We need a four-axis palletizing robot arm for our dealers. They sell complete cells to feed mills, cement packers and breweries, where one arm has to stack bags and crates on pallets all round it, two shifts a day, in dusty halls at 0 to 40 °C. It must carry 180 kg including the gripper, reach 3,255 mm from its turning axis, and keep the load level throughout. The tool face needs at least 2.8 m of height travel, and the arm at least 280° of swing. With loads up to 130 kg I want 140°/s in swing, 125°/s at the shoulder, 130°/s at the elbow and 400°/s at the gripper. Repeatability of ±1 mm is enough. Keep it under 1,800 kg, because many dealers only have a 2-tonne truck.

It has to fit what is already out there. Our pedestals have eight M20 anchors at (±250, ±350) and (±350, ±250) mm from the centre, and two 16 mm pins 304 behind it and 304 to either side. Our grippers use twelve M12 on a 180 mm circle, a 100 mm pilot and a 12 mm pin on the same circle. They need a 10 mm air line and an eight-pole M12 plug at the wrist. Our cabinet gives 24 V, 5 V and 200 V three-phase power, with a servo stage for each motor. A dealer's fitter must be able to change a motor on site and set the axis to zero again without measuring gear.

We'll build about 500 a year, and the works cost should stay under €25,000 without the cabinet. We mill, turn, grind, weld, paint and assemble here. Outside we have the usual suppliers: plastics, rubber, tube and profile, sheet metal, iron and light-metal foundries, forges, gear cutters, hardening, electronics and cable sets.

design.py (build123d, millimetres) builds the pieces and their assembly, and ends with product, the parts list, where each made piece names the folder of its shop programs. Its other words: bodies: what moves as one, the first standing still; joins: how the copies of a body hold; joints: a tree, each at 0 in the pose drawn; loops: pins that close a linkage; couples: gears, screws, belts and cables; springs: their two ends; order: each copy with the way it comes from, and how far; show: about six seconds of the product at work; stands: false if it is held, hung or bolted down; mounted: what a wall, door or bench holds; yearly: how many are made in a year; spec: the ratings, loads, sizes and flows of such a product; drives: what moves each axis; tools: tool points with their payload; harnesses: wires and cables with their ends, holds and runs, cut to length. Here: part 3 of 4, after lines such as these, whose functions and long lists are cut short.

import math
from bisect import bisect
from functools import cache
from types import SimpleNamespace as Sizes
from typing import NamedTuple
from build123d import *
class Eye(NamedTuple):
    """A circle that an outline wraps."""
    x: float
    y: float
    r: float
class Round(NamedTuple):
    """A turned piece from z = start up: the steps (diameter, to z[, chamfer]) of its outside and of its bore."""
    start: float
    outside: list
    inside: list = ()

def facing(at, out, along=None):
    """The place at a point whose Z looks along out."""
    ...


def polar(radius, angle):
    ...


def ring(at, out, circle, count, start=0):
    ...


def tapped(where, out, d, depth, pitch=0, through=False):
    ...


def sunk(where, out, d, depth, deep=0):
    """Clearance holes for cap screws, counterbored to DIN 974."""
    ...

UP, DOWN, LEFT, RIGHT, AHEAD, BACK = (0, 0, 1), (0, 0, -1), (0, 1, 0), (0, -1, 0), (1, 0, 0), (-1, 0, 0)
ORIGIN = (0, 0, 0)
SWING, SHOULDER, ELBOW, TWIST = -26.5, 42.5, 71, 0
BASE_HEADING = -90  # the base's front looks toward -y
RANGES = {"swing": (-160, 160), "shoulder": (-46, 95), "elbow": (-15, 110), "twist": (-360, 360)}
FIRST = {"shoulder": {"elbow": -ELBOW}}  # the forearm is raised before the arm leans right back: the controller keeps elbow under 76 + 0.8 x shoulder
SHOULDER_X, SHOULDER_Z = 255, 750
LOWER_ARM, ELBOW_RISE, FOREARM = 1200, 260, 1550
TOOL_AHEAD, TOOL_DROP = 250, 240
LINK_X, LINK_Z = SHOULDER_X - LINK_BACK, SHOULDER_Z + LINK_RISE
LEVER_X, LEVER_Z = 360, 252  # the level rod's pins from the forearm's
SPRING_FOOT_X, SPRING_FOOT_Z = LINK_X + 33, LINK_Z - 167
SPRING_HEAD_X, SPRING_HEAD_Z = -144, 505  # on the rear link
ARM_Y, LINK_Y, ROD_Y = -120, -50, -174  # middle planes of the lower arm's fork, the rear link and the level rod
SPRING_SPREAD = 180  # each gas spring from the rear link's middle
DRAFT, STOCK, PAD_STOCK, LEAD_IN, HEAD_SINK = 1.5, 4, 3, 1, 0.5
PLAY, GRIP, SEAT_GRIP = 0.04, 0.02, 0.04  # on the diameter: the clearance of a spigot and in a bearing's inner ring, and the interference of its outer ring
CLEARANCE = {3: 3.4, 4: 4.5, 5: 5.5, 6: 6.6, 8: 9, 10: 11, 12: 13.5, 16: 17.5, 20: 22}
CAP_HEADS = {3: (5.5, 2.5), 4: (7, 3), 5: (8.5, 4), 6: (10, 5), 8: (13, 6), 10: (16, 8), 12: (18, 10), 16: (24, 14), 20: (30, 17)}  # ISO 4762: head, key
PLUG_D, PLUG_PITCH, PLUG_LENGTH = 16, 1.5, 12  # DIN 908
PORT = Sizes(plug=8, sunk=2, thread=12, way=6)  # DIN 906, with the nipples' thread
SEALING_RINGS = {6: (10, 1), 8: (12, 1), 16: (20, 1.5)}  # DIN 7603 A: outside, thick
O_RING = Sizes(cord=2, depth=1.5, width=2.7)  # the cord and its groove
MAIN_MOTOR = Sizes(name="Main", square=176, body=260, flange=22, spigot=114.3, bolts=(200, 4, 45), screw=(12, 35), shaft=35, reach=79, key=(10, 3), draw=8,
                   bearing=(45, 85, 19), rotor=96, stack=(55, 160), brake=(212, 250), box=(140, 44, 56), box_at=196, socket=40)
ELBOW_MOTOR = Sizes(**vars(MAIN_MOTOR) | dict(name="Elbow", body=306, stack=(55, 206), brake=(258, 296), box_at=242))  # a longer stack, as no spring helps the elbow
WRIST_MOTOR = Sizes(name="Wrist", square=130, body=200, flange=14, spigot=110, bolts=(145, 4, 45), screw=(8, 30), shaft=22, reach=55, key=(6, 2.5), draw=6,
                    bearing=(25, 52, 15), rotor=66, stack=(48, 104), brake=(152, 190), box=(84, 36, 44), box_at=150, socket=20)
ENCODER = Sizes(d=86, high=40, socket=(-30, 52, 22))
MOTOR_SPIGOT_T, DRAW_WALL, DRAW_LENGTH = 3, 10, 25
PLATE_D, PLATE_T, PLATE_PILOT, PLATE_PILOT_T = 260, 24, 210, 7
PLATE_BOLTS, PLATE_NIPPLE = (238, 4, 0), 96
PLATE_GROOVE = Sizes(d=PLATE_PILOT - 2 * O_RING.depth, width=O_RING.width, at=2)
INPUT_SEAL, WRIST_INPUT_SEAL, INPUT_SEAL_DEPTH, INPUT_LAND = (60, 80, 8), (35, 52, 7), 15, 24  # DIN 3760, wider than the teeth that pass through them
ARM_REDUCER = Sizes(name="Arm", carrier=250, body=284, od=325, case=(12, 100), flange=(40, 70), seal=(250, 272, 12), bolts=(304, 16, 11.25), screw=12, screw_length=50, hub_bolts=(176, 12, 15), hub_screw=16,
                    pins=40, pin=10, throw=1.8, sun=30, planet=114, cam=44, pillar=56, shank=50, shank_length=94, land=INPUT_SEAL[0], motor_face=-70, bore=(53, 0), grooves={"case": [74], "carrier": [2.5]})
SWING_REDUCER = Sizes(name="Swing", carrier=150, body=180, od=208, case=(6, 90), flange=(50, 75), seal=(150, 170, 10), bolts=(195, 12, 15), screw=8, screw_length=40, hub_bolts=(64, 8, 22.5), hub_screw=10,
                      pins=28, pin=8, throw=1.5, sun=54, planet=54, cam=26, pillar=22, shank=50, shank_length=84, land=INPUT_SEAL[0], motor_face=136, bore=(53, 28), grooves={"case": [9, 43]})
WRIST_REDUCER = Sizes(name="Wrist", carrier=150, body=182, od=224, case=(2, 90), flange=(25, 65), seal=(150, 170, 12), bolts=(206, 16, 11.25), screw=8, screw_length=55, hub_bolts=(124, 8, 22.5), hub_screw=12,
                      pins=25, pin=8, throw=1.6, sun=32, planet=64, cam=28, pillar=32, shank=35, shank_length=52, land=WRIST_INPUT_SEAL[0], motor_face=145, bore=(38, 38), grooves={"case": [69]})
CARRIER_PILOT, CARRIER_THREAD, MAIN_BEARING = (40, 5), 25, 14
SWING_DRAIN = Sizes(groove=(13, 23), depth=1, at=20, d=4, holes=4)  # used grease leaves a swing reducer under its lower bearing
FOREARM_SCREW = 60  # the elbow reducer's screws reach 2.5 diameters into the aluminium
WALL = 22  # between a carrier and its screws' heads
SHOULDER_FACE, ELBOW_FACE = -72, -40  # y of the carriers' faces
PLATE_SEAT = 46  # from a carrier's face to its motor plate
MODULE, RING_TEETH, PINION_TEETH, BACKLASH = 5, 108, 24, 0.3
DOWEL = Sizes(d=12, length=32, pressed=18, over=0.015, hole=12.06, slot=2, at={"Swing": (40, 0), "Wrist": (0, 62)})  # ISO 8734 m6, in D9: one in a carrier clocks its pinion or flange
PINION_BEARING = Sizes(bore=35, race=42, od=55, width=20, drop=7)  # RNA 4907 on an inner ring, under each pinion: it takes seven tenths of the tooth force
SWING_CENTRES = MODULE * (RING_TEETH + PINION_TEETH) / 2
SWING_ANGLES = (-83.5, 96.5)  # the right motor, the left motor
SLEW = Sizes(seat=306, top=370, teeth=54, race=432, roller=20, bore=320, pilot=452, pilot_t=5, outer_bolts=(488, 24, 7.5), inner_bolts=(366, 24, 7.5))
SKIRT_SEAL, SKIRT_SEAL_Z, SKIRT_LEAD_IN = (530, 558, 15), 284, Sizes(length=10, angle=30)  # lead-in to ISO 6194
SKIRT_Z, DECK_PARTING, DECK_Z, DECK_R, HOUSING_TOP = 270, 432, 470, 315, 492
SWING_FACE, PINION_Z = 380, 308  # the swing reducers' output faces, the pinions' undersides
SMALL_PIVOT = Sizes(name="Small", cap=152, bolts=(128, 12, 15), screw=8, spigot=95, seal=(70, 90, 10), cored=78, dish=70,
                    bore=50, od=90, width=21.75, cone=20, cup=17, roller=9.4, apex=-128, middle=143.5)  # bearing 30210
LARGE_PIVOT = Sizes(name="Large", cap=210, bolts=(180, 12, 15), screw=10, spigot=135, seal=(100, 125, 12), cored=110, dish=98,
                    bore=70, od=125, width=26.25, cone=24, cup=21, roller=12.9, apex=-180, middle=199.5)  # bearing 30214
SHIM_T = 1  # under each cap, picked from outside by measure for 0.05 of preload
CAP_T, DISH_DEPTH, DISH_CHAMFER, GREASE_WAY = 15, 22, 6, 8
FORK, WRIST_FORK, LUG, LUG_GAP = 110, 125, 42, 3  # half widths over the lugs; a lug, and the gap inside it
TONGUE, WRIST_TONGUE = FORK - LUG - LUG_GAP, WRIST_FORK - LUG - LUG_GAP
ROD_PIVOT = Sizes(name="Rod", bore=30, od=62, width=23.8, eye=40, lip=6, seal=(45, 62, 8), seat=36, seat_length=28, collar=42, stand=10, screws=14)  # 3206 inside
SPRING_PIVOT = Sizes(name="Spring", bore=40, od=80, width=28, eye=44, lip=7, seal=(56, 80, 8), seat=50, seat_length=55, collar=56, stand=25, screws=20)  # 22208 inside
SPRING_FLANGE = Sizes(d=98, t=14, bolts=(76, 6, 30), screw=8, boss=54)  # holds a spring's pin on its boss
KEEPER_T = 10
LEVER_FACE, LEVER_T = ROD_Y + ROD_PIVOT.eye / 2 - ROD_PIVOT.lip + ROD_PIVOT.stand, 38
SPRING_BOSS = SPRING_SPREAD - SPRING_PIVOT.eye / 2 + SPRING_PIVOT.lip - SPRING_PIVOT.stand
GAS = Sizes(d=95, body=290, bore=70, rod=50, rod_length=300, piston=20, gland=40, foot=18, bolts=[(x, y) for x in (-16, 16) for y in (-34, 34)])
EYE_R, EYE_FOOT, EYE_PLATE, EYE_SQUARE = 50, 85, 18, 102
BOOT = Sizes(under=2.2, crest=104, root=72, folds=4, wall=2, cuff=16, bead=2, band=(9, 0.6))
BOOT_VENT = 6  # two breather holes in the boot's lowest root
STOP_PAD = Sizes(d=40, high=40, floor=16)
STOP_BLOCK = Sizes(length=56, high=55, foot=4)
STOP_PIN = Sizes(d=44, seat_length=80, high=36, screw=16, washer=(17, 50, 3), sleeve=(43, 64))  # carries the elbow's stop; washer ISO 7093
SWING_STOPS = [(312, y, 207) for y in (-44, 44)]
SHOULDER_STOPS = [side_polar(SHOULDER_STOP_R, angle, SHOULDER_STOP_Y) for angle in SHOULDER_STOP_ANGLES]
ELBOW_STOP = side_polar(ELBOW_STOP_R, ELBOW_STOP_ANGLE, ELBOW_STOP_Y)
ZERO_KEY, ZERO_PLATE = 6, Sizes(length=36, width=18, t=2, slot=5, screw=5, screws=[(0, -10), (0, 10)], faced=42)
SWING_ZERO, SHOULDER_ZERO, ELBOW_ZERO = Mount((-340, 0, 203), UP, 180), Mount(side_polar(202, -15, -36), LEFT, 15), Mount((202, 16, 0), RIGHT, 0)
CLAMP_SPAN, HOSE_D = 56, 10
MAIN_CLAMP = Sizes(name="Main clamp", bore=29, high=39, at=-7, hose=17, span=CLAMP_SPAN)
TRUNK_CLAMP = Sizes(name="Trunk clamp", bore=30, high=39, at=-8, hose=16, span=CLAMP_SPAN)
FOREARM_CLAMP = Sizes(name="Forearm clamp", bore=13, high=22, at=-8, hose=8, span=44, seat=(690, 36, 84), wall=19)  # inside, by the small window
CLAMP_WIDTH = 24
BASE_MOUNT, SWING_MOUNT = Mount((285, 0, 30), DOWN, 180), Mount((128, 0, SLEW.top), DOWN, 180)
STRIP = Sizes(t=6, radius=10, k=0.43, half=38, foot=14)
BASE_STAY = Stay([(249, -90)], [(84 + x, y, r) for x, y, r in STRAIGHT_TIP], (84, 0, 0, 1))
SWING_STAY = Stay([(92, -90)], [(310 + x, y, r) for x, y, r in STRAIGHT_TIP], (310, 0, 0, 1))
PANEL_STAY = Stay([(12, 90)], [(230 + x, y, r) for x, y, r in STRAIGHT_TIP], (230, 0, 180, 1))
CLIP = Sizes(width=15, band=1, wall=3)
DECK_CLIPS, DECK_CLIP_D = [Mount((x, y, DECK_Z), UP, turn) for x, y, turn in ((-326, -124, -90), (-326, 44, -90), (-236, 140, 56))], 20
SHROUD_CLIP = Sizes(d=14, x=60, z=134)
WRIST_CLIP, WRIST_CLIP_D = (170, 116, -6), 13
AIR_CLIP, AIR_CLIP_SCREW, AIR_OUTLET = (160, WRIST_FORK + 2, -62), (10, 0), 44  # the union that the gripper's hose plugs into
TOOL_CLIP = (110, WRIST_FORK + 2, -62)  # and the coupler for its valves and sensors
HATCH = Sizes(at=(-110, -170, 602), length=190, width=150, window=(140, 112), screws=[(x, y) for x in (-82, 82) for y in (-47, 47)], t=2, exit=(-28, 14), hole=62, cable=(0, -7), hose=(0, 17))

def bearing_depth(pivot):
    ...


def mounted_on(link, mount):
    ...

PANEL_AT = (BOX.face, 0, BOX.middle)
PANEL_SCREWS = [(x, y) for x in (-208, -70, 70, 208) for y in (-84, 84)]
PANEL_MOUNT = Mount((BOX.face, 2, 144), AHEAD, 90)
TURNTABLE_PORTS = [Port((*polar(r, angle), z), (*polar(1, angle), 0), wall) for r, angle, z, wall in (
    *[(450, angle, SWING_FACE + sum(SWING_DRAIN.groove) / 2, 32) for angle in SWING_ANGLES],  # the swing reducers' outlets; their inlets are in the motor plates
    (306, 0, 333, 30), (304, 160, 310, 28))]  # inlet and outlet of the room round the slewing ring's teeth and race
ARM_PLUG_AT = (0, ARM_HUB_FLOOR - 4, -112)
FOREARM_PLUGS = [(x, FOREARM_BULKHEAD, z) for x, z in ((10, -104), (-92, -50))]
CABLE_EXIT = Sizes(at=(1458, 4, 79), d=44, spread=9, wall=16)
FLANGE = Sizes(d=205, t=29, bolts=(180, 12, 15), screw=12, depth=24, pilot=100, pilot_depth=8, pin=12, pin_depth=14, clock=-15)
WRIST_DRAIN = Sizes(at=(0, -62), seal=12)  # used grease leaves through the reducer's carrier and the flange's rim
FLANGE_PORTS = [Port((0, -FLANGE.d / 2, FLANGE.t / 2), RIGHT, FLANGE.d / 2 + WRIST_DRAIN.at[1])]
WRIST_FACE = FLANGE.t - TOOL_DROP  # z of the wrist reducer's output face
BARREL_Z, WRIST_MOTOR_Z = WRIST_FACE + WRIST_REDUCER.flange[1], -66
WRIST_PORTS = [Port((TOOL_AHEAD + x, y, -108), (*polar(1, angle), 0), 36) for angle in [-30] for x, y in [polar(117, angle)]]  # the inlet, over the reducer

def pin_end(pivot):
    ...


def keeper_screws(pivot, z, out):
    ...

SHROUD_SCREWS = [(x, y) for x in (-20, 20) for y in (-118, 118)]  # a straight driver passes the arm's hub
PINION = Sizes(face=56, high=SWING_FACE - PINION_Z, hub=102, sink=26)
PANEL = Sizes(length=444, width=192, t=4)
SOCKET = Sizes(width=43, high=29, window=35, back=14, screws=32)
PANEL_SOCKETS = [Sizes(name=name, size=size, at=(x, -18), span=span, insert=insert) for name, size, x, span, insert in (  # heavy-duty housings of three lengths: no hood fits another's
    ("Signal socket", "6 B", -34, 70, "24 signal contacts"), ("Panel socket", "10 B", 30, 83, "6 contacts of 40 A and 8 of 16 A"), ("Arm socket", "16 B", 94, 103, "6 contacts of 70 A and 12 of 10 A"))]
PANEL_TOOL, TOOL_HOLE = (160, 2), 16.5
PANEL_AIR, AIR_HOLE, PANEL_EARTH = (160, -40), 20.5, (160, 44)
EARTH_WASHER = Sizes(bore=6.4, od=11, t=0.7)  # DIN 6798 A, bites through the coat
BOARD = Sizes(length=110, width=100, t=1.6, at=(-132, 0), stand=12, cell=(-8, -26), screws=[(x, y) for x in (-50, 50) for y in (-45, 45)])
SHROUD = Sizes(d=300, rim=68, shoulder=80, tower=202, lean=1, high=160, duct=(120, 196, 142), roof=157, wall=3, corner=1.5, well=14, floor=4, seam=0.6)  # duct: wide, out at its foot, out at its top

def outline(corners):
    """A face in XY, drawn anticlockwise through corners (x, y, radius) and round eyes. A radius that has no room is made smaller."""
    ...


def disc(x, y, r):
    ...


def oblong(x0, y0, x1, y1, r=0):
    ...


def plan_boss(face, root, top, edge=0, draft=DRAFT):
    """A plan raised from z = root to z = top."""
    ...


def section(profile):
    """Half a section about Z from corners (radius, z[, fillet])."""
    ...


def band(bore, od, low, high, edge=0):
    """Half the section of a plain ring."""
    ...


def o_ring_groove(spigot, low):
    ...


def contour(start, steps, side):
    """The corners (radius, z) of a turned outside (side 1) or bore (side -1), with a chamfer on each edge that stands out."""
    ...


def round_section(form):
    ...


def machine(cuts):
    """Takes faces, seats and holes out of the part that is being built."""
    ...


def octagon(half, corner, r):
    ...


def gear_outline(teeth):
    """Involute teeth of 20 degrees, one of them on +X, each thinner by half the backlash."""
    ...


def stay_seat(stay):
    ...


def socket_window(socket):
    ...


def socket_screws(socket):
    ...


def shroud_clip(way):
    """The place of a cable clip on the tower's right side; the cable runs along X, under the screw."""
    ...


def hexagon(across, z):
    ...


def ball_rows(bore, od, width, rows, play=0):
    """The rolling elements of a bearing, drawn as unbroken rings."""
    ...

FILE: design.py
def make_outer_ring(pivot):
    with BuildPart() as outer:
        revolve(band(pivot.bore + 0.62 * (pivot.od - pivot.bore), pivot.od, 0, pivot.width, 1), Axis.Z)
        revolve(ball_rows(pivot.bore, pivot.od, pivot.width, 2, PLAY), Axis.Z, mode=Mode.SUBTRACT)
    return outer.part


def make_needle_bearing():
    """Its needles are drawn as an unbroken ring."""
    b = PINION_BEARING
    with BuildPart() as bearing:
        revolve([band(b.race + 2, b.od, 0, b.width, 0.6), band(b.race + PLAY, b.race + 6, 3, b.width - 3, 0.6)], Axis.Z)
    return bearing.part


def make_needle_race():
    b = PINION_BEARING
    with BuildPart() as race:
        revolve(round_section(Round(0, [(b.race, b.width)], [(b.bore, b.width, 0.3)])), Axis.Z)
    return race.part


def make_ball_bearing(bore, od, width):
    wall = 0.3 * (od - bore)
    with BuildPart() as bearing:
        revolve([band(bore + PLAY, bore + wall, 0, width), *ball_rows(bore, od, width, 1), band(od - wall, od, 0, width)], Axis.Z)
    return bearing.part


# ---- Servo motors: the mounting face lies on z = 0, the shaft points down and the terminal box looks along +Y ----

def bearing_seats(motor):
    return 4, motor.brake[0] - motor.bearing[2] - 4


def power_socket(motor):
    return facing((-motor.box[0] / 2 - 14, (motor.square + motor.box[1]) / 2 - 2, motor.box_at), BACK)


def encoder_socket(motor):
    return Pos(0, 0, motor.body) * facing(ENCODER.socket, BACK)


def make_motor_frame(motor):
    half, (wide, out, long), (journal, seat, width) = motor.square / 2, motor.box, motor.bearing
    notch, inside = polar(motor.bolts[0] / 2, 45)[0] - CAP_HEADS[motor.screw[0]][0] / 2 - 2, motor.square - 16
    corner = [(half, notch, 2), (notch, notch, 11), (notch, half, 2)]
    front, rear = bearing_seats(motor)
    with BuildPart() as frame:
        extrude(octagon(half, half - 10, 2), motor.flange, UP)
        extrude(outline([(c * x - s * y, s * x + c * y, r) for c, s in ((1, 0), (0, 1), (-1, 0), (0, -1)) for x, y, r in corner]), motor.body, UP)
        chamfer(frame.faces().sort_by(Axis.Z)[-1].edges(), 1)
        revolve(band(0, motor.spigot - PLAY, -MOTOR_SPIGOT_T, 1, 0.6), Axis.Z)
        with PolarLocations(motor.bolts[0] / 2, *motor.bolts[1:]):
            Hole(CLEARANCE[motor.screw[0]] / 2)
        for z in (motor.stack[0] - 12, motor.box_at + long / 2 + 3):  # the end shields' seams
            with BuildSketch(Plane.XY.offset(z)):
                Rectangle(2 * motor.square, 2 * motor.square)
                Rectangle(motor.square - 2, motor.square - 2, mode=Mode.SUBTRACT)
            extrude(amount=1, mode=Mode.SUBTRACT)
        lid = Plane(facing((0, half + out, motor.box_at), LEFT))
        add(lid * plan_boss(oblong(-wide / 2, -long / 2, wide / 2, long / 2, 7), -out - 1, 0, 2, 0))
        with Locations(lid), GridLocations(wide - 16, long - 16, 2, 2):
            Cylinder(4, 5)
        with Locations(power_socket(motor)):
            Cylinder(motor.socket / 2, 16, align=(Align.CENTER, Align.CENTER, Align.MAX))
        steps = [(journal + 1, front), (seat, front + width), (inside, rear), (seat, rear + width), (seat - 12, motor.brake[0]), (inside - 20, motor.brake[1]), (16, motor.body)]
        revolve(section([(0, -4), *contour(-4, [(*step, 0) for step in steps], 1), (0, motor.body)]), Axis.Z, mode=Mode.SUBTRACT)
    return frame.part


def make_motor_stator(motor):
    (low, high), inside = motor.stack, motor.square - 16
    with BuildPart() as stator:
        revolve(band(motor.rotor + 2, inside, low, high), Axis.Z)
        revolve(band(motor.rotor + 8, inside - 10, low - 24, high + 24, 8), Axis.Z)  # the winding's heads
    return stator.part

def make_motor_rotor(motor):
    (low, high), (journal, _, width), (key, proud) = motor.stack, motor.bearing, motor.key
    front, rear = bearing_seats(motor)
    steps = [(motor.shaft - GRIP, -MOTOR_SPIGOT_T), (journal, front + width), (journal + 8, low), (motor.rotor, high), (journal + 8, rear), (journal, motor.brake[1] - 2), (14, motor.body + 16), (50, motor.body + 19)]
    with BuildPart() as rotor:
        revolve(round_section(Round(-motor.reach, steps)), Axis.Z)
        with BuildSketch(Plane.YZ), Locations((0, -motor.reach / 2 - 2)):
            SlotOverall(motor.reach - 16, key - GRIP, rotation=90)
        extrude(amount=motor.shaft / 2 + proud)
        machine([tapped([(0, 0, -motor.reach)], DOWN, motor.draw, DRAW_LENGTH - DRAW_WALL + 3)])
    return rotor.part


def make_motor_brake(motor):
    (low, high), d = motor.brake, motor.square - 40
    with BuildPart() as brake:  # magnet, armature, friction disc and end plate
        revolve(round_section(Round(low + 2, [(d, low + 6), (d - 24, low + 11), (d, low + 16), (d - 8, low + 17), (d, high)], [(motor.bearing[0] + 0.2, high)])), Axis.Z)
    return brake.part


def make_encoder():
    x, y, z = ENCODER.socket
    with BuildPart() as encoder:
        revolve(section([(0, 0), (ENCODER.d / 2, 0), (ENCODER.d / 2 - 1, ENCODER.high, 3), (0, ENCODER.high)]), Axis.Z)
        extrude(octagon(ENCODER.d / 2 - 2, ENCODER.d / 2 - 10, 3), 8, UP)
        with Locations((0, y - 4, z)):
            Box(22, 26, 22)
        with Locations(facing(ENCODER.socket, BACK)):
            Cylinder(7, -x, align=(Align.CENTER, Align.CENTER, Align.MAX))
        revolve(band(0, ENCODER.d - 26, 0, 24), Axis.Z, mode=Mode.SUBTRACT)  # room for the code disc
    return encoder.part


# ---- Two-stage cycloidal reducers: the carrier's face lies on z = 0, the spur stage on top ----

def tiers(reducer):
    """Heights of the discs' underside, their middle and top, the hold flange's top, and the planets' top."""
    return [round(share * reducer.case[1]) for share in (0.42, 0.555, 0.69, 0.86, 0.98)]


def crank_circle(reducer):
    return (reducer.sun + reducer.planet) / 2


def pin_circle(reducer):
    return reducer.carrier / 2 + 4


def make_reducer_case(reducer):
    low, _, high, _, _ = tiers(reducer)
    start, end = reducer.case
    with BuildPart() as case:
        revolve(round_section(Round(start, [(reducer.body - PLAY, reducer.flange[0]), (reducer.od, reducer.flange[1]), (reducer.body - PLAY, end)],
                                    [(reducer.seal[1], low), (2 * pin_circle(reducer), high, 0), (reducer.seal[1], end)])), Axis.Z)
        with BuildSketch(Plane.XY.offset(low)), PolarLocations(pin_circle(reducer), reducer.pins):
            Circle(reducer.pin / 2)
        extrude(amount=high - low)
        with PolarLocations(reducer.bolts[0] / 2, *reducer.bolts[1:]):
            Hole(CLEARANCE[reducer.screw] / 2)
        revolve([o_ring_groove(reducer.body, z) for z in reducer.grooves["case"]], Axis.Z, mode=Mode.SUBTRACT)
        if reducer is SWING_REDUCER:
            revolve(band(reducer.body - 2 * SWING_DRAIN.depth, reducer.body, *SWING_DRAIN.groove), Axis.Z, mode=Mode.SUBTRACT)
            with Locations((0, 0, SWING_DRAIN.at)), PolarLocations(reducer.body / 2, SWING_DRAIN.holes):
                Cylinder(SWING_DRAIN.d / 2, 2 * (reducer.body - reducer.seal[1]), rotation=(0, 90, 0), mode=Mode.SUBTRACT)
    return case.part


def make_reducer_carrier(reducer):
    low, _, high, top, _ = tiers(reducer)
    bore, floor = reducer.bore
    with BuildPart() as carrier:
        revolve([band(0, reducer.carrier - PLAY, 0, low - 0.2, 1), band(0, reducer.carrier - PLAY, high + 0.2, top, 1)], Axis.Z)
        with BuildSketch(Plane.XY.offset(low - 1)), PolarLocations(crank_circle(reducer) + 3, 3, 60):
            Circle(reducer.pillar / 2)
        extrude(amount=high - low + 2)
        with BuildSketch(Plane.XY.offset(top)), PolarLocations(crank_circle(reducer), 3):
            Circle(0.35 * reducer.cam + PLAY)
        extrude(amount=low - 8 - top, mode=Mode.SUBTRACT)
        revolve([band(0, bore, floor, top), band(0, CARRIER_PILOT[0], 0, CARRIER_PILOT[1])], Axis.Z, mode=Mode.SUBTRACT)
        with BuildSketch(), PolarLocations(reducer.hub_bolts[0] / 2, *reducer.hub_bolts[1:]):
            Circle(reducer.hub_screw / 2)
        extrude(amount=CARRIER_THREAD, mode=Mode.SUBTRACT)
        if "carrier" in reducer.grooves:
            revolve(o_ring_groove(reducer.carrier, *reducer.grooves["carrier"]), Axis.Z, mode=Mode.SUBTRACT)
        if reducer.name in DOWEL.at:
            with BuildSketch(), Locations(DOWEL.at[reducer.name]):
                Circle(DOWEL.d / 2)
            extrude(amount=DOWEL.pressed, mode=Mode.SUBTRACT)
        if reducer is WRIST_REDUCER:
            with BuildSketch(), Locations(WRIST_DRAIN.at):
                Circle(PORT.way / 2)
            extrude(amount=low, mode=Mode.SUBTRACT)
    return carrier.part


def make_reducer_crank(reducer):
    low, middle, high, top, end = tiers(reducer)
    with BuildPart() as crank:
        revolve([band(0, 0.7 * reducer.cam, low - 7.9, end), band(0, reducer.planet - 0.4, top + 1, end)], Axis.Z)
        for way, z0, z1 in ((1, low, middle), (-1, middle, high)):
            extrude(Pos(0, 0, z0 + 0.05) * disc(way * reducer.throw, 0, reducer.cam / 2), z1 - z0 - 0.1, UP)
    return crank.part


def make_reducer_disc(reducer, way):
    """A cycloid disc about its own middle; the two of a reducer lie half a lobe apart."""
    low, middle, high, _, _ = tiers(reducer)
    lobes, r, e = reducer.pins - 1, pin_circle(reducer), way * reducer.throw
    rim = []
    for turn in (30 * k / lobes for k in range(12 * lobes)):
        big, small = Vector(*polar(r, turn)), Vector(*polar(e, reducer.pins * turn))
        rim.append(big - small - (big - small * reducer.pins).normalized() * (reducer.pin / 2 + 0.1))
    with BuildPart() as cycloid:
        with BuildSketch(Plane.XY.offset((low if way > 0 else middle) + 0.05)):
            add(Face(Wire([Edge.make_spline(rim, periodic=True)])))
            Circle(reducer.bore[0] / 2 + reducer.throw, mode=Mode.SUBTRACT)
            with PolarLocations(crank_circle(reducer), 3):
                Circle(reducer.cam / 2 + PLAY, mode=Mode.SUBTRACT)
            with PolarLocations(crank_circle(reducer) + 3, 3, 60):
                Circle(reducer.pillar / 2 + reducer.throw + 0.5, mode=Mode.SUBTRACT)
        extrude(amount=(middle - low if way > 0 else high - middle) - 0.1)
    return cycloid.part


def make_input_gear(reducer, motor):
    """In the motor's frame: keyed to its shaft, and drawn onto it by one screw."""
    far = max(abs(reducer.motor_face - z) for z in tiers(reducer)[3:])
    top, shank = -MOTOR_SPIGOT_T - 2, -MOTOR_SPIGOT_T - 2 - reducer.shank_length
    form = Round(-far, [(reducer.sun, shank), (reducer.shank - PLAY, top)]) if far > -shank else Round(shank, [(reducer.shank - PLAY, -far), (reducer.sun, top)])
    bores = [(CAP_HEADS[motor.draw][0] + 3, form.start - 1, -motor.reach - DRAW_WALL), (CLEARANCE[motor.draw], form.start, top), (motor.shaft, -motor.reach, top)]
    with BuildPart() as gear:
        revolve(round_section(form), Axis.Z)
        if reducer.land > reducer.shank:
            revolve(round_section(Round(-INPUT_LAND, [(reducer.land - PLAY, top, 2)])), Axis.Z)
        revolve([band(0, *bore) for bore in bores], Axis.Z, mode=Mode.SUBTRACT)
        extrude(oblong(0, -motor.key[0] / 2, motor.shaft / 2 + motor.key[1] + 0.3, motor.key[0] / 2), motor.reach, DOWN, mode=Mode.SUBTRACT)
    return gear.part


# ---- Slewing bearing ----

def roller_track(play=0):
    r, z, reach = SLEW.race / 2 + 1, SLEW.teeth / 2 + 2, (SLEW.roller / 2 + play) * math.sqrt(2)
    return section([(r - reach, z), (r, z - reach), (r + reach, z), (r, z + reach)])


def make_slewing_outer_ring():
    with BuildPart() as outer:
        extrude(gear_outline(RING_TEETH), SLEW.teeth, UP)
        revolve(band(0, SLEW.pilot - 2 * PLAY, -SLEW.pilot_t, 2, LEAD_IN), Axis.Z)
        revolve([band(0, SLEW.race + 4, -SLEW.pilot_t, SLEW.teeth), roller_track(PLAY)], Axis.Z, mode=Mode.SUBTRACT)
        machine([sunk(ring((0, 0, SLEW.teeth), UP, *SLEW.outer_bolts), UP, 12, SLEW.teeth)])
    return outer.part


def make_slewing_inner_ring():
    with BuildPart() as inner:
        revolve([band(SLEW.bore, SLEW.race - 2 * PLAY, SLEW.pilot_t + 1, SLEW.top - SLEW.seat, LEAD_IN), roller_track()], Axis.Z)
        with PolarLocations(SLEW.inner_bolts[0] / 2, *SLEW.inner_bolts[1:]):
            Hole(CLEARANCE[12] / 2)
    return inner.part


# ---- Gas springs: each part stands on the face that its eye is screwed to ----

def boot_seat(end):
    """The steps under a cuff, with a groove for its bead."""
    return [(GAS.d, end - 12), (GAS.d - 2 * BOOT.bead, end - 6), (GAS.d, end)]


def make_gas_cylinder():
    with BuildPart() as cylinder:
        revolve(round_section(Round(0, [(GAS.d, 10), (GAS.d - 8, 18), *boot_seat(GAS.body)], [(0, GAS.gland), (GAS.bore, GAS.body - GAS.gland, 0), (GAS.rod + 2 * PLAY, GAS.body)])), Axis.Z)
        with Locations(facing((0, -GAS.d / 2, 30), RIGHT)):  # the charging port
            Cylinder(10, 12)
        with BuildSketch(), Locations(*GAS.bolts):
            Circle(5)
        extrude(amount=GAS.foot - 2, mode=Mode.SUBTRACT)
    return cylinder.part


def make_gas_rod():
    with BuildPart() as rod:
        revolve(round_section(Round(0, [*boot_seat(GAS.foot), (GAS.rod, GAS.rod_length - GAS.piston), (GAS.bore - 2 * PLAY, GAS.rod_length)])), Axis.Z)
        with BuildSketch(), Locations(*GAS.bolts):
            Circle(5)
        extrude(amount=GAS.foot - 2, mode=Mode.SUBTRACT)
    return rod.part


def make_boot(length):
    """Bellows between the rod's foot and the cylinder's mouth, with a beaded cuff stretched onto each."""
    cuff, count = (GAS.d - BOOT.under) / 2, 2 * BOOT.folds + 2
    folds = [((BOOT.root if k % 2 else BOOT.crest) / 2 - BOOT.wall, 3 + (length - 6) * k / count) for k in range(1, count)]
    inside = [(cuff, -BOOT.cuff), (cuff, 3), *folds, (cuff, length - 3), (cuff, length + BOOT.cuff)]
    with BuildPart() as boot:
        revolve(section([*[(r + BOOT.wall, z) for r, z in inside], *inside[::-1]]), Axis.Z)
        revolve([band(2 * (cuff - BOOT.bead), GAS.d, z, z + 6) for z in (-12, length + 6)], Axis.Z)
        revolve([band(GAS.d, GAS.d + 2 * BOOT.wall, z, z + BOOT.cuff) for z in (-BOOT.cuff, length)], Axis.Z)
        width, t = BOOT.band  # the band clamps are drawn as part of the boot
        revolve([band(GAS.d, GAS.d + 2 * (BOOT.wall + t), z - width / 2, z + width / 2) for z in (-BOOT.cuff / 2, length + BOOT.cuff / 2)], Axis.Z)
        with Locations(facing((0, 0, folds[0][1]), AHEAD)):
            Cylinder(BOOT_VENT / 2, BOOT.crest, mode=Mode.SUBTRACT)
    return boot.part


# ---- Fittings ----

def make_stop_pad():
    with BuildPart() as stop:
        revolve(round_section(Round(0, [(STOP_PAD.d, STOP_PAD.high, 2)], [(CLEARANCE[8], STOP_PAD.floor, 0), (CAP_HEADS[8][0] + 2, STOP_PAD.high)])), Axis.Z)
    return stop.part


def make_stop_block():
    """It stands on a round foot, and bears with its whole side on the base's lug."""
    with BuildPart() as stop:
        add(plan_boss(oblong(-STOP_BLOCK.length / 2, -STOP_PAD.d / 2, STOP_BLOCK.length / 2, STOP_PAD.d / 2, 4), STOP_BLOCK.foot, STOP_BLOCK.high, 2, 0))
        revolve(band(0, STOP_PAD.d - 2, 0, STOP_BLOCK.foot), Axis.Z)
        machine([sunk([(0, 0, STOP_BLOCK.high)], UP, 8, STOP_BLOCK.high, STOP_BLOCK.high - STOP_PAD.floor)])
    return stop.part


def make_clamp(clamp, hole=CLEARANCE[6]):
    """The harness and the air hose run through it along X."""
    with BuildPart() as block:
        extrude(oblong(-CLAMP_WIDTH / 2, -clamp.span / 2 - 8, CLAMP_WIDTH / 2, clamp.span / 2 + 8, 5), clamp.high, UP)
        for y, d in ((clamp.at, clamp.bore), (clamp.hose, HOSE_D)):
            with BuildSketch(Plane.YZ), Locations((y, clamp.high / 2)):
                Circle(d / 2)
            extrude(amount=CLAMP_WIDTH, both=True, mode=Mode.SUBTRACT)
        with GridLocations(0, clamp.span, 1, 2):
            Hole(hole / 2)
    return block.part


def clip_middle(d):
    return Pos(0, d / 2 + CLIP.wall + 8, d / 2 + CLIP.wall)


def make_clip(d):
    """A lined P-clip about its screw; the cable runs along X."""
    _, y, z = clip_middle(d).position
    with BuildPart() as clip:
        extrude(outline([Eye(0, 0, CLIP.width / 2), (CLIP.width / 2, y), (-CLIP.width / 2, y)]), 2 * CLIP.band, UP)
        with BuildSketch(Plane.YZ), Locations((y, z)):
            Circle(d / 2 + CLIP.wall - 0.1)
            Circle(d / 2, mode=Mode.SUBTRACT)
        extrude(amount=CLIP.width / 2, both=True)
        Hole(CLEARANCE[6] / 2)
    return clip.part


def make_hatch_grommet():
    with BuildPart() as grommet:
        revolve(round_section(Round(-HATCH.t - 7, [(HATCH.hole + 4, -HATCH.t, 2), (HATCH.hole + 0.6, 0), (HATCH.hole + 8, 9)])), Axis.Z)  # barb, neck and collar
        for at, d in ((HATCH.cable, MAIN_CLAMP.bore), (HATCH.hose, HOSE_D)):
            with Locations(at):
                Hole(d / 2)
    return grommet.part


def make_exit_bush():
    with BuildPart() as bush:
        revolve(round_section(Round(-CABLE_EXIT.wall - 7, [(CABLE_EXIT.d + 3, -CABLE_EXIT.wall, 2), (CABLE_EXIT.d + 0.6, 0), (CABLE_EXIT.d + 5, 14, 5)])), Axis.Z)  # barb, neck and collar
        for y, d in ((CABLE_EXIT.spread, WRIST_CLIP_D), (-CABLE_EXIT.spread, HOSE_D)):
            with Locations((0, y)):
                Hole(d / 2)
    return bush.part


def make_socket(kind):
    window, body = socket_window(kind), kind.span - 11
    with BuildPart() as socket:
        for size, amount in (((SOCKET.width, kind.span + 10), 4), ((SOCKET.width, body), SOCKET.high), ([side - 1 for side in window], -SOCKET.back)):
            with BuildSketch():
                RectangleRounded(*size, 3)
            extrude(amount=amount)
        with BuildSketch(Plane.XY.offset(SOCKET.high)):
            RectangleRounded(*window, 2)
            RectangleRounded(*[side - 8 for side in window], 2, mode=Mode.SUBTRACT)
            with GridLocations(6, 7, 4, body // 10):
                Circle(1.5)
        extrude(amount=-12, mode=Mode.SUBTRACT)
        with Locations((0, 0, 16)):  # pegs for the hood's locking lever
            Cylinder(3, body + 12, rotation=(90, 0, 0))
        with Locations(*socket_screws(kind)):
            Hole(CLEARANCE[4] / 2)
    return socket.part


def make_tool_socket():
    """An M12 feed-through, on a panel under z = 0."""
    with BuildPart() as socket:
        revolve(round_section(Round(-24, [(12, -12), (TOOL_HOLE - 0.5, 4), (12, 16)])), Axis.Z)
        extrude(hexagon(19, 0), 5, UP)
        revolve(band(0, 8, 8, 16), Axis.Z, mode=Mode.SUBTRACT)
    return socket.part


def make_tool_outlet():
    with BuildPart() as coupler:
        revolve(round_section(Round(-AIR_OUTLET / 2, [(15, 10 - AIR_OUTLET / 2), (DECK_CLIP_D, AIR_OUTLET / 2 - 10), (12, AIR_OUTLET / 2)])), Axis.Z)
        revolve(band(8, 12, -AIR_OUTLET / 2, 8 - AIR_OUTLET / 2), Axis.Z, mode=Mode.SUBTRACT)
    return coupler.part


def make_air_union():
    """A push-in bulkhead union, on a panel under z = 0."""
    with BuildPart() as union:
        revolve(round_section(Round(-24, [(17, -18), (AIR_HOLE - 0.5, 16), (17, 22)])), Axis.Z)
        extrude(hexagon(24, 0), 6, UP)
        Hole(2.5)
    return union.part


def make_air_outlet():
    with BuildPart() as union:
        revolve(round_section(Round(-AIR_OUTLET / 2, [(15, 4 - AIR_OUTLET / 2), (DECK_CLIP_D, AIR_OUTLET / 2 - 4), (15, AIR_OUTLET / 2)])), Axis.Z)
        Hole(3)
    return union.part


ON_BASE = Rot(0, 0, BASE_HEADING)
ON_TURNTABLE = ON_BASE * Rot(0, 0, SWING)
ON_ARM = ON_TURNTABLE * Pos(SHOULDER_X, 0, SHOULDER_Z) * Rot(0, SHOULDER, 0)
ON_LINK = ON_TURNTABLE * Pos(LINK_X, 0, LINK_Z) * Rot(0, SHOULDER, 0)
ON_BRACKET = ON_ARM * Pos(0, 0, LOWER_ARM) * Rot(0, -SHOULDER, 0) * Pos(0, 0, ELBOW_RISE)
ON_FOREARM = ON_BRACKET * Rot(0, ELBOW, 0)
ON_ROD = ON_BRACKET * Pos(LEVER_X, ROD_Y, LEVER_Z) * Rot(0, ELBOW, 0)
ON_WRIST = ON_FOREARM * Pos(FOREARM, 0, 0) * Rot(0, -ELBOW, 0)
ON_FLANGE = ON_WRIST * Pos(TOOL_AHEAD, 0, -TOOL_DROP) * Rot(0, 0, TWIST + FLANGE.clock)
OVER = Rot(180, 0, 0)
NEEDLES = Pos(0, 0, -PINION_BEARING.drop - PINION_BEARING.width)

# ---- Building: each function places its copies, lists their joins and joints, and gives its steps in order ----
PLACES, BODIES, MOTORS, HOLDS = {}, {}, {}, {}
JOINS, JOINTS, LOOPS, COUPLES, BOOTS = [], [], [], [], []


def up(z):
    return Pos(0, 0, z)


def point(place, at=ORIGIN):
    return [round(v, 4) for v in (place * Pos(*at)).position]


def heading(place, way=UP):
    return [round(v, 8) for v in (place * Pos(*way)).position - place.position]


def fit(piece, body, *places):
    """Copies of a piece on a body; gives their names."""
    first = len(PLACES.setdefault(piece, [])) + 1
    PLACES[piece] += places
    copies = [f"{piece}-{k}" for k in range(first, first + len(places))]
    BODIES.setdefault(body, []).extend(copies)
    return copies


def put(copies, place, travel=80, way=UP):
    return {"put": copies, "from": heading(place, way), "travel": travel}


def lay(piece, body, place, travel=80, way=UP, pressed_in=None):
    copies = fit(piece, body, place)
    JOINS.extend([copies[0], other, "press"] for other in [pressed_in] if other)
    return put(copies, place, travel, way)


def worked_on(piece, body, place):
    return {"put": fit(piece, body, place), "in_place": "opened"}


def last(piece):
    return f"{piece}-{len(PLACES[piece])}"


def screws(d, length, body, place, where):
    return put(fit(f"Screw M{d}x{length}", body, *[place * Pos(*spot) for spot in where]), place, length + 2)


def bolt_circle(d, length, body, place, bolts):
    return screws(d, length, body, place, ring(ORIGIN, UP, *bolts))


def sealed_plug(body, place, travel=40):
    return [lay(f"Sealing ring {PLUG_D}", body, place, travel), lay("Screw plug", body, place * up(SEALING_RINGS[PLUG_D][1]), travel)]


def taper_plugs(body, link, ports):
    return [lay("Taper plug", body, link * facing(port.at, port.out) * up(-PORT.sunk), 14) for port in ports]


def aside(name, steps, place, travel, way=UP):
    return [{"group": name, "steps": steps}, put([f"@{name}"], place, travel, way)]


def hinge(name, on, moves, place, pose=0):
    limits = {"range": [end - pose for end in RANGES[name]]} if name in RANGES else {}
    limits |= {"after": FIRST[name]} if name in FIRST else {}
    JOINTS.append({"name": name, "type": "hinge", "on": on, "moves": moves, "at": point(place), "axis": heading(place), **limits})


def close_loop(one, other, place):
    LOOPS.append({"between": [one, other], "at": point(place), "axis": heading(place)})


def geared(follows, drive, ratio, *between):
    COUPLES.append({"follows": follows, "drive": drive, "ratio": ratio, "between": between, "unit": True})


def reducer(kind, joint, place, case_body, carrier_body, turn, rate):
    """A reducer whose case stands turned on its carrier, and turns by rate for each degree of the joint."""
    name, (low, _, high, top, _), stroke = f"{kind.name} reducer", tiers(kind), kind.pins * turn
    case = place * Rot(0, 0, turn)
    copies = [*fit(f"{name} case", case_body, case), *fit(f"{name} carrier", carrier_body, place), *fit(f"{name} seal", case_body, case * up(kind.case[0] + 1)),
              *fit(f"{name} bearing", case_body, case * up(low - MAIN_BEARING), case * up(high))]
    cranks = [place * Pos(*polar(crank_circle(kind), 120 * k), low) * Rot(0, 0, stroke) for k in range(3)]
    for k, crank in enumerate(cranks, 1):
        copies += fit(f"{name} crank", f"{joint} crank {k}", crank * up(-low))
        hinge(f"{joint} crank {k}", carrier_body, f"{joint} crank {k}", crank)
    for letter, way in (("A", 1), ("B", -1)):
        body = f"{joint} disc {letter}"
        copies += fit(f"{name} disc {letter}", body, place * Pos(*polar(way * kind.throw, stroke)))
        hinge(body, f"{joint} crank 1", body, cranks[0] * Pos(way * kind.throw, 0))
        geared(body, joint, -kind.pins * rate, copies[-1], copies[kind.motor_face > 0])
    for k, crank in enumerate(copies[-5:-2], 1):
        geared(f"{joint} crank {k}", f"{joint} disc A", -1, crank, copies[-2])
    seats = {"case": (case_body, case), "carrier": (carrier_body, place)}
    return [{"put": copies}, *[worked_on(f"{kind.name} {part} O-ring", seats[part][0], seats[part][1] * up(z + O_RING.width / 2)) for part, grooves in kind.grooves.items() for z in grooves]]


def motor(kind, gearing, joint, body, place):
    """A servo motor with the reducer's input gear on its shaft."""
    name, rotor, ratio = f"{kind.name} motor", f"{joint} rotor", gearing.planet / gearing.sun
    copies = [*fit(f"{name} frame", body, place), *fit(f"{name} stator", body, place), *fit(f"{name} rotor", rotor, place), *fit(f"{name} brake", body, place),
              *fit(f"{name} bearing", body, *[place * up(z) for z in bearing_seats(kind)]), *fit(f"{name} encoder", body, place * up(kind.body))]
    MOTORS[joint] = Sizes(kind=kind, place=place, frame=copies[0], by=copies[1:3], encoder=copies[-1])
    draw = place * up(-kind.reach - DRAW_WALL) * OVER
    steps = [{"put": copies}, lay(f"{gearing.name} reducer input gear", rotor, place, 100, DOWN), lay(f"Sealing ring {kind.draw}", rotor, draw, 120),
             screws(kind.draw, DRAW_LENGTH, rotor, draw * up(SEALING_RINGS[kind.draw][1]), [ORIGIN]) | {"travel": 120}]
    hinge(rotor, body, rotor, place)
    geared(rotor, f"{joint} crank 1", -ratio - (gearing.motor_face > 0) / gearing.pins, last(f"{gearing.name} reducer input gear"), BODIES[f"{joint} crank 1"][0])
    return [*aside(f"{joint} motor", steps, place, 340), bolt_circle(*kind.screw, body, place * up(kind.flange), kind.bolts)]


def motor_plate(joint, body, place):
    steps = [lay("Motor plate", body, place), worked_on("Plate O-ring", body, place * up(-PLATE_GROOVE.at - O_RING.width / 2)),
             lay("Input seal", body, place * up(PLATE_T - INPUT_SEAL_DEPTH + INPUT_SEAL[2]) * OVER, 30, DOWN, last("Motor plate")), lay("Grease nipple", body, place * Pos(PLATE_NIPPLE, 0, PLATE_T))]
    return [*aside(f"{joint} plate", steps, place, 200), bolt_circle(8, 30, body, place * up(PLATE_T - 8 - HEAD_SINK), PLATE_BOLTS)]


def zero_plate(body, link, mount):
    place = mounted_on(link, mount)
    return [lay("Zero plate", body, place, 20), screws(ZERO_PLATE.screw, 10, body, place * up(ZERO_PLATE.t), ZERO_PLATE.screws)]


def dowel(kind, body, face):
    return lay("Dowel pin", body, face * Pos(*DOWEL.at[kind.name], DOWEL.pressed - DOWEL.length), 30, DOWN, last(f"{kind.name} reducer carrier"))


def stop_pads(body, link, stops, out, piece="Stop pad"):
    places = [link * facing(at, out) for at in stops]
    return [step for place in places for step in (lay(piece, body, place, 50), screws(8, 30, body, place * up(STOP_PAD.floor), [ORIGIN]))]


def elbow_stop():
    place = ON_FOREARM * facing(ELBOW_STOP, RIGHT)
    end = place * up(STOP_PIN.high)
    return [lay("Stop pin", "forearm", place, 90, UP, "Forearm-1"), lay("Stop sleeve", "forearm", place, 50, UP, "Stop pin-1"), lay("Stop washer", "forearm", end, 20),
            screws(STOP_PIN.screw, 25, "forearm", end * up(STOP_PIN.washer[2]), [ORIGIN])]


def arm_drive(joint, fixed, arm, prepared, place, sense, pose, clocked, servo=MAIN_MOTOR, screw_length=ARM_REDUCER.screw_length):
    """The reducer's case goes into the prepared arm, its carrier onto the fixed wall, and plate and motor onto the wall's far side."""
    kind, plate = ARM_REDUCER, place * up(-PLATE_SEAT) * OVER
    hinge(joint, fixed, arm, place * Rot(180 * (sense < 0), 0, 0), pose)
    steps = [*prepared, *aside(f"{joint} reducer", reducer(kind, joint, place, arm, fixed, sense * pose, sense), place, 180, DOWN),
             bolt_circle(kind.screw, screw_length, arm, place * Rot(0, 0, sense * pose) * up(kind.flange[0]) * OVER, kind.bolts)]
    return [*aside(arm, steps, place, 160), bolt_circle(kind.hub_screw, 45, fixed, place * up(-WALL) * OVER, kind.hub_bolts),
            *motor_plate(joint, fixed, plate), *motor(servo, kind, joint, fixed, plate * up(PLATE_T) * Rot(0, 0, clocked))]


def swing_gear(side, angle):
    kind, joint, ratio = SWING_REDUCER, f"{side} pinion", RING_TEETH / PINION_TEETH
    axis = ON_TURNTABLE * Pos(*polar(SWING_CENTRES, angle))
    turn = 180 + 180 / PINION_TEETH + (SWING + angle) * (1 + ratio) - SWING
    case = axis * up(SWING_FACE)
    pinion = axis * up(PINION_Z) * Rot(0, 0, turn)
    hinge(joint, "turntable", joint, case)
    raced = [lay("Swing pinion", joint, pinion), lay("Needle race", joint, pinion * NEEDLES, 30, DOWN, last("Swing pinion"))]
    steps = [*reducer(kind, joint, case * Rot(0, 0, turn), "turntable", joint, -turn, -1),
             dowel(kind, joint, pinion * up(PINION.high)), *aside(joint, raced, pinion, 30, DOWN),
             bolt_circle(kind.hub_screw, 65, joint, pinion * up(PINION.sink) * OVER, kind.hub_bolts)]
    COUPLES.insert(0, {"follows": joint, "drive": "swing", "ratio": ratio, "between": [last("Swing pinion"), "Slewing outer ring-1"]})
    return [lay("Needle bearing", "turntable", axis * up(PINION_Z) * NEEDLES, 240, UP, "Turntable-1"), *aside(f"{side} swing gear", steps, case, 240),
            bolt_circle(kind.screw, kind.screw_length, "turntable", case * up(kind.flange[1]), kind.bolts),
            *motor_plate(joint, "turntable", axis * up(HOUSING_TOP) * Rot(0, 0, 180))]


def swing_motor(side, angle, clocked):
    seat = ON_TURNTABLE * Pos(*polar(SWING_CENTRES, angle), HOUSING_TOP + PLATE_T)
    way_in = [heading(seat, (0, 0, 14)), heading(seat, (0, math.copysign(320, angle), 0))]
    steps = []
    for half, way in (("front", 1), ("rear", -1)):
        name, clip = f"{side} {half} shroud", seat * shroud_clip(way)
        clipped = [lay(f"{half.capitalize()} shroud", "turntable", seat), *cable_clip(name, "Shroud clip", SHROUD_CLIP.d, "turntable", clip), lay("Nut M6", "turntable", clip * up(-SHROUD.wall) * OVER, 20)]
        steps += [{"group": name, "steps": clipped}, {"put": [f"@{name}"], "path": way_in}]
    return [*steps, screws(6, 12, "turntable", seat * up(SHROUD.floor), SHROUD_SCREWS) | {"travel": 2 * SHROUD.high},
            *motor(MAIN_MOTOR, SWING_REDUCER, f"{side} pinion", "turntable", seat * Rot(0, 0, clocked))]


def both_sides(middle, half):
    return [middle * facing((0, way * half, 0), (0, way, 0)) for way in (1, -1)]


def tongue_bearings(pivot, casting, body, fork, middle, half=TONGUE):
    steps = []
    for face in both_sides(middle, half):
        seat = face * up(-bearing_depth(pivot))
        steps.append(put([*fit(f"{pivot.name} bearing cup", body, seat), *fit(f"{pivot.name} bearing cone", fork, seat)], seat, 50))
        JOINS.append([last(f"{pivot.name} bearing cup"), casting, "press"])
        steps.append(lay(f"{pivot.name} pivot seal", body, face * up(-LEAD_IN) * OVER, 20, DOWN, casting))
    return steps


def trunnions(pivot, fork, middle, half=FORK):
    return [step for face in both_sides(middle, half + SHIM_T) for step in (
        lay(f"{pivot.name} shim", fork, face * up(-SHIM_T), 30), lay(f"{pivot.name} trunnion", fork, face, 90),
        bolt_circle(pivot.screw, 25, fork, face * up(CAP_T - pivot.screw - HEAD_SINK), pivot.bolts), *sealed_plug(fork, face * up(CAP_T - DISH_DEPTH)))]


def keeper(pivot, body, place):
    return [lay(f"{pivot.name} keeper", body, place, 20), screws(6, 16, body, place, keeper_screws(pivot, KEEPER_T - 6 - HEAD_SINK, UP))]


def eye_bearing(pivot, eye, body, pin_body, pin):
    seat = pin * up(pivot.stand)
    rings = [*fit(f"{pivot.name} bearing outer ring", body, seat), *fit(f"{pivot.name} bearing inner ring", pin_body, seat)]
    JOINS.append([rings[0], eye, "press"])
    return [put(rings, pin, 50), lay(f"{pivot.name} eye seal", body, pin * up(pin_end(pivot) + 1 + pivot.seal[2]) * OVER, 20, DOWN, eye)]


def lever_pin(link):
    return link * facing((LEVER_X, LEVER_FACE, LEVER_Z), RIGHT)


def rod_pin(body, casting, link):
    pin = lever_pin(link)
    return [lay("Rod pin", body, pin, 40, UP, casting), *keeper(ROD_PIVOT, body, pin * up(-ROD_PIVOT.seat_length) * OVER)]


def gas_spring(side, way):
    rod, cylinder, y = f"{side} spring rod", f"{side} spring cylinder", LINK_Y + way * SPRING_SPREAD
    foot, head = (ON_TURNTABLE * Pos(SPRING_FOOT_X, y, SPRING_FOOT_Z)).position, (ON_LINK * Pos(SPRING_HEAD_X, y, SPRING_HEAD_Z)).position
    inward = Vector(heading(ON_TURNTABLE, (0, -way, 0)))
    eyes = [facing(at, at - other, inward.cross(at - other)) for at, other in ((foot, head), (head, foot))]
    ends = [eye * up(-EYE_FOOT) * Rot(0, 180, 0) for eye in eyes]
    pins = [link * facing((x, LINK_Y + way * SPRING_BOSS, z), (0, way, 0)) for link, x, z in ((ON_TURNTABLE, SPRING_FOOT_X, SPRING_FOOT_Z), (ON_LINK, SPRING_HEAD_X, SPRING_HEAD_Z))]
    hinge(rod, "turntable", rod, pins[0])
    JOINTS.append({"name": cylinder, "type": "slide", "on": rod, "moves": cylinder, "at": point(ends[0]), "axis": heading(ends[0])})
    close_loop(cylinder, "rear link", pins[1])
    steps = [{"put": [*fit("Gas spring rod", rod, ends[0]), *fit("Gas spring cylinder", cylinder, ends[1])]}, worked_on("Spring boot", rod, ends[0] * up(GAS.foot))]
    BOOTS.append({"copy": last("Spring boot"), "from": [rod, point(ends[0], (0, 0, GAS.foot))], "to": [cylinder, point(ends[1], (0, 0, GAS.body))]})
    before, after = [], []
    for eye, pin, body, carrier in zip(eyes, pins, (rod, cylinder), ("turntable", "rear link")):
        before += [lay("Spring pin", carrier, pin, 60), bolt_circle(SPRING_FLANGE.screw, 25, carrier, pin * up(SPRING_FLANGE.t - SPRING_FLANGE.screw - HEAD_SINK), SPRING_FLANGE.bolts)]
        steps += [lay("Spring eye", body, eye, 20), screws(10, 30, body, eye * up(EYE_PLATE - EYE_FOOT - 3), GAS.bolts), *eye_bearing(SPRING_PIVOT, last("Spring eye"), body, carrier, pin)]
        after += keeper(SPRING_PIVOT, carrier, pin * up(pin_end(SPRING_PIVOT)))
    return [*before, *aside(f"{side} gas spring", steps, pins[0], 60), *after]


def hold_in(name, clamp, seat):
    HOLDS[name] = Sizes(by=last(clamp.name), cable=seat * Pos(0, clamp.at, clamp.high / 2), hose=seat * Pos(0, clamp.hose, clamp.high / 2))


def cable_clamp(name, body, link, mount, stay=None, clamp=TRUNK_CLAMP):
    place, steps = mounted_on(link, mount), []
    pair = [(0, y) for y in (-CLAMP_SPAN / 2, CLAMP_SPAN / 2)]
    seat = place * stay_seat(stay) if stay else place
    if stay:
        steps = [lay(f"{name.capitalize()} stay", body, place)]
    steps += [lay(clamp.name, body, seat, 20), screws(6, 45 if stay else 50, body, seat * up(clamp.high), pair)]
    hold_in(name, clamp, seat)
    return [*aside(f"{name} stay", steps, place, 300 if clamp is MAIN_CLAMP else 30), screws(6, 16, body, place * up(STRIP.t), pair)] if stay else steps


def cable_clip(name, piece, d, body, place):
    steps = [lay(piece, body, place, 20), screws(6, 12, body, place * up(2 * CLIP.band), [ORIGIN])]
    HOLDS[name] = Sizes(by=last(piece), cable=place * clip_middle(d))
    return steps


ON_PANEL = ON_BASE * facing(PANEL_AT, BACK, RIGHT)
ON_HATCH = ON_TURNTABLE * facing(HATCH.at, RIGHT)
ON_AIR_CLIP, ON_TOOL_CLIP = (ON_WRIST * facing(at, LEFT) * Pos(*AIR_CLIP_SCREW) * Rot(0, 0, 90) for at in (AIR_CLIP, TOOL_CLIP))
IN_CLIP = clip_middle(DECK_CLIP_D) * facing(ORIGIN, BACK)
ON_BOARD = ON_PANEL * Pos(*BOARD.at, -BOARD.stand) * OVER


def connector_panel():
    front = ON_PANEL * up(PANEL.t)
    steps = [lay("Connector panel", "base", ON_PANEL)]
    for socket in PANEL_SOCKETS:
        steps += [lay(socket.name, "base", front * Pos(*socket.at)), screws(4, 8, "base", front * Pos(*socket.at, 4), socket_screws(socket))]
    stay = mounted_on(ON_BASE, PANEL_MOUNT) * up(-PANEL.t) * OVER
    steps += [*cable_clamp("panel", "base", ON_BASE, PANEL_MOUNT, PANEL_STAY, MAIN_CLAMP), put(fit("Nut M6", "base", *[stay * Pos(0, way * CLAMP_SPAN / 2) for way in (1, -1)]), stay),
              lay("Tool socket", "base", front * Pos(*PANEL_TOOL)), lay("Socket nut", "base", ON_PANEL * Pos(*PANEL_TOOL) * OVER)]
    steps += [lay("Air union", "base", front * Pos(*PANEL_AIR)), lay("Union nut", "base", ON_PANEL * Pos(*PANEL_AIR) * OVER),
              lay("Earth lock washer", "base", ON_PANEL * Pos(*PANEL_EARTH) * OVER), screws(6, 12, "base", ON_PANEL * Pos(*PANEL_EARTH, -EARTH_WASHER.t) * OVER, [ORIGIN]),
              lay("Earth lock washer", "base", front * Pos(*PANEL_EARTH)), lay("Earth nut", "base", front * Pos(*PANEL_EARTH, EARTH_WASHER.t)),
              put(fit("Board standoff", "base", *[ON_BOARD * Pos(*at, -BOARD.stand) for at in BOARD.screws]), ON_BOARD), screws(3, 8, "base", front * Pos(*BOARD.at), BOARD.screws),
              lay("Encoder board", "base", ON_BOARD), screws(3, 8, "base", ON_BOARD * up(BOARD.t), BOARD.screws)]
    bonds = fit("Earth lock washer", "base", *[front * Pos(*at) for at in PANEL_SCREWS])  # they earth the base
    return [*aside("connector panel", steps, ON_PANEL, 280), put(bonds, front), screws(6, 16, "base", front * up(EARTH_WASHER.t), PANEL_SCREWS)]


def outlet(piece, clip):
    steps = [lay("Deck clip", "wrist", clip, 20), screws(6, 12, "wrist", clip * up(2 * CLIP.band), [ORIGIN]), lay(piece, "wrist", clip * IN_CLIP, 60, DOWN)]
    JOINS.append([last("Deck clip"), last(piece), "clamp"])
    return steps


def forearm_clamp():
    """It goes in by the small window, and is screwed from outside."""
    clamp, seat = FOREARM_CLAMP, ON_FOREARM * facing(FOREARM_CLAMP.seat, LEFT)
    steps = [{"put": fit(clamp.name, "forearm", seat), "path": [heading(seat, way) for way in ((0, 0, 10), (90, 0, 0), (0, 0, 150))]},
             screws(6, 30, "forearm", seat * up(-clamp.wall) * OVER, [(0, way * clamp.span / 2) for way in (1, -1)])]
    hold_in("forearm", clamp, seat)
    return steps

def build_swing():
    seat = ON_BASE * up(SLEW.seat)
    steps = [{"put": fit("Base", "base", ON_BASE)}, *stop_pads("base", ON_BASE, SWING_STOPS, UP, "Stop block"), *zero_plate("base", ON_BASE, SWING_ZERO),
             lay("Skirt seal", "base", ON_BASE * up(SKIRT_SEAL_Z), 30, UP, "Base-1"),
             put([*fit("Slewing outer ring", "base", seat), *fit("Slewing inner ring", "turntable", ON_TURNTABLE * up(SLEW.seat))], seat),
             bolt_circle(12, 65, "base", seat * up(SLEW.teeth - 12 - HEAD_SINK), SLEW.outer_bolts)]
    hinge("swing", "base", "turntable", seat, SWING)
    prepared = [lay("Turntable", "turntable", ON_TURNTABLE), *taper_plugs("turntable", ON_TURNTABLE, TURNTABLE_PORTS), *cable_clamp("swing", "turntable", ON_TURNTABLE, SWING_MOUNT, SWING_STAY, MAIN_CLAMP),
                *tongue_bearings(LARGE_PIVOT, "Turntable-1", "turntable", "rear link", ON_TURNTABLE * Pos(LINK_X, LINK_Y, LINK_Z))]
    cover = [lay("Hatch cover", "turntable", ON_HATCH), lay("Hatch grommet", "turntable", ON_HATCH * Pos(*HATCH.exit, HATCH.t), 20, UP, "Hatch cover-1")]
    return [*steps, *aside("turntable", prepared, seat, 200), bolt_circle(12, 80, "turntable", ON_TURNTABLE * up(SLEW.seat + SLEW.pilot_t + 1) * OVER, SLEW.inner_bolts),
            *cable_clamp("base", "base", ON_BASE, BASE_MOUNT, BASE_STAY, MAIN_CLAMP), *aside("hatch cover", cover, ON_HATCH, 30), screws(6, 12, "turntable", ON_HATCH * up(HATCH.t), HATCH.screws),
            *swing_gear("right", SWING_ANGLES[0]), *swing_gear("left", SWING_ANGLES[1])]


def build_shoulder():
    prepared = [lay("Lower arm", "lower arm", ON_ARM), *sealed_plug("lower arm", ON_ARM * facing(ARM_PLUG_AT, RIGHT)), *stop_pads("lower arm", ON_ARM, SHOULDER_STOPS, LEFT),
                *zero_plate("lower arm", ON_ARM, SHOULDER_ZERO)]
    foot = ON_LINK * Pos(0, LINK_Y, 0)
    steps = arm_drive("shoulder", "turntable", "lower arm", prepared, ON_TURNTABLE * facing((SHOULDER_X, SHOULDER_FACE, SHOULDER_Z), RIGHT), -1, SHOULDER, -90)
    hinge("link foot", "turntable", "rear link", foot * facing(ORIGIN, LEFT))
    return [*steps, *swing_motor("right", SWING_ANGLES[0], 180), *swing_motor("left", SWING_ANGLES[1], 0),
            put(fit("Rear link", "rear link", ON_LINK), ON_TURNTABLE, 260), *trunnions(LARGE_PIVOT, "rear link", foot)]


def build_elbow():
    knee, tail = ON_ARM * Pos(0, ARM_Y, LOWER_ARM), ON_LINK * Pos(0, LINK_Y, LOWER_ARM)
    hinge("arm head", "lower arm", "elbow bracket", knee * facing(ORIGIN, LEFT))
    close_loop("rear link", "elbow bracket", tail * facing(ORIGIN, LEFT))
    bracket = [lay("Elbow bracket", "elbow bracket", ON_BRACKET), *tongue_bearings(SMALL_PIVOT, "Elbow bracket-1", "elbow bracket", "lower arm", knee),
               *tongue_bearings(SMALL_PIVOT, "Elbow bracket-1", "elbow bracket", "rear link", tail), *rod_pin("elbow bracket", "Elbow bracket-1", ON_BRACKET)]
    steps = [*aside("elbow bracket", bracket, ON_BRACKET * Rot(0, SHOULDER / 2, 0), 250), *trunnions(SMALL_PIVOT, "lower arm", knee), *trunnions(SMALL_PIVOT, "rear link", tail)]
    forearm = [lay("Forearm", "forearm", ON_FOREARM), *[step for at in FOREARM_PLUGS for step in sealed_plug("forearm", ON_FOREARM * facing(at, LEFT), 180)], *elbow_stop(),
               *zero_plate("forearm", ON_FOREARM, ELBOW_ZERO), *forearm_clamp(),
               *tongue_bearings(SMALL_PIVOT, "Forearm-1", "forearm", "wrist", ON_FOREARM * Pos(FOREARM, 0, 0), WRIST_TONGUE), lay("Exit bush", "forearm", ON_FOREARM * Pos(*CABLE_EXIT.at), 40, UP, "Forearm-1")]
    return [*steps, *arm_drive("elbow", "elbow bracket", "forearm", forearm, ON_BRACKET * facing((0, ELBOW_FACE, 0), LEFT), 1, ELBOW, 0, ELBOW_MOTOR, FOREARM_SCREW)]


def build_wrist():
    kind, case = WRIST_REDUCER, ON_WRIST * Pos(TOOL_AHEAD, 0, WRIST_FACE)
    seat = ON_WRIST * Pos(TOOL_AHEAD, 0, WRIST_MOTOR_Z) * Rot(0, 0, -90)
    hinge("wrist pin", "forearm", "wrist", ON_WRIST * facing(ORIGIN, LEFT))
    hinge("twist", "wrist", "flange", case, TWIST)
    flange = [lay("Tool flange", "flange", ON_FLANGE), *taper_plugs("flange", ON_FLANGE, FLANGE_PORTS), lay("Drain O-ring", "flange", ON_FLANGE * Pos(*WRIST_DRAIN.at, FLANGE.t - O_RING.depth / 2), 20)]
    wrist = [lay("Wrist housing", "wrist", ON_WRIST), *rod_pin("wrist", "Wrist housing-1", ON_WRIST), *taper_plugs("wrist", ON_WRIST, WRIST_PORTS),
             lay("Wrist input seal", "wrist", seat * up(WRIST_INPUT_SEAL[2] - INPUT_SEAL_DEPTH) * OVER, 30, DOWN, "Wrist housing-1"),
             *aside("twist reducer", reducer(kind, "twist", ON_FLANGE * up(FLANGE.t), "wrist", "flange", -TWIST - FLANGE.clock, -1), case, 60, DOWN),
             bolt_circle(kind.screw, kind.screw_length, "wrist", case * up(kind.flange[0]) * OVER, kind.bolts),
             dowel(kind, "flange", ON_FLANGE * up(FLANGE.t)), *aside("flange", flange, ON_FLANGE, 30, DOWN), bolt_circle(kind.hub_screw, 40, "flange", ON_FLANGE * up(kind.hub_screw + HEAD_SINK) * OVER, kind.hub_bolts),
             *motor(WRIST_MOTOR, kind, "twist", "wrist", seat)]
    return [*aside("wrist", wrist, ON_WRIST, 200, AHEAD), *trunnions(SMALL_PIVOT, "wrist", ON_WRIST, WRIST_FORK)]


def build_level_rod():
    ends = [("elbow bracket", lever_pin(ON_BRACKET)), ("wrist", lever_pin(ON_WRIST))]
    hinge("rod pin", "elbow bracket", "level rod", ends[0][1])
    close_loop("level rod", "wrist", ends[1][1])
    rod = [lay("Level rod", "level rod", ON_ROD), *[step for body, pin in ends for step in eye_bearing(ROD_PIVOT, "Level rod-1", "level rod", body, pin)]]
    return [*aside("level rod", rod, ends[0][1], 60), *[step for body, pin in ends for step in keeper(ROD_PIVOT, body, pin * up(pin_end(ROD_PIVOT)))]]
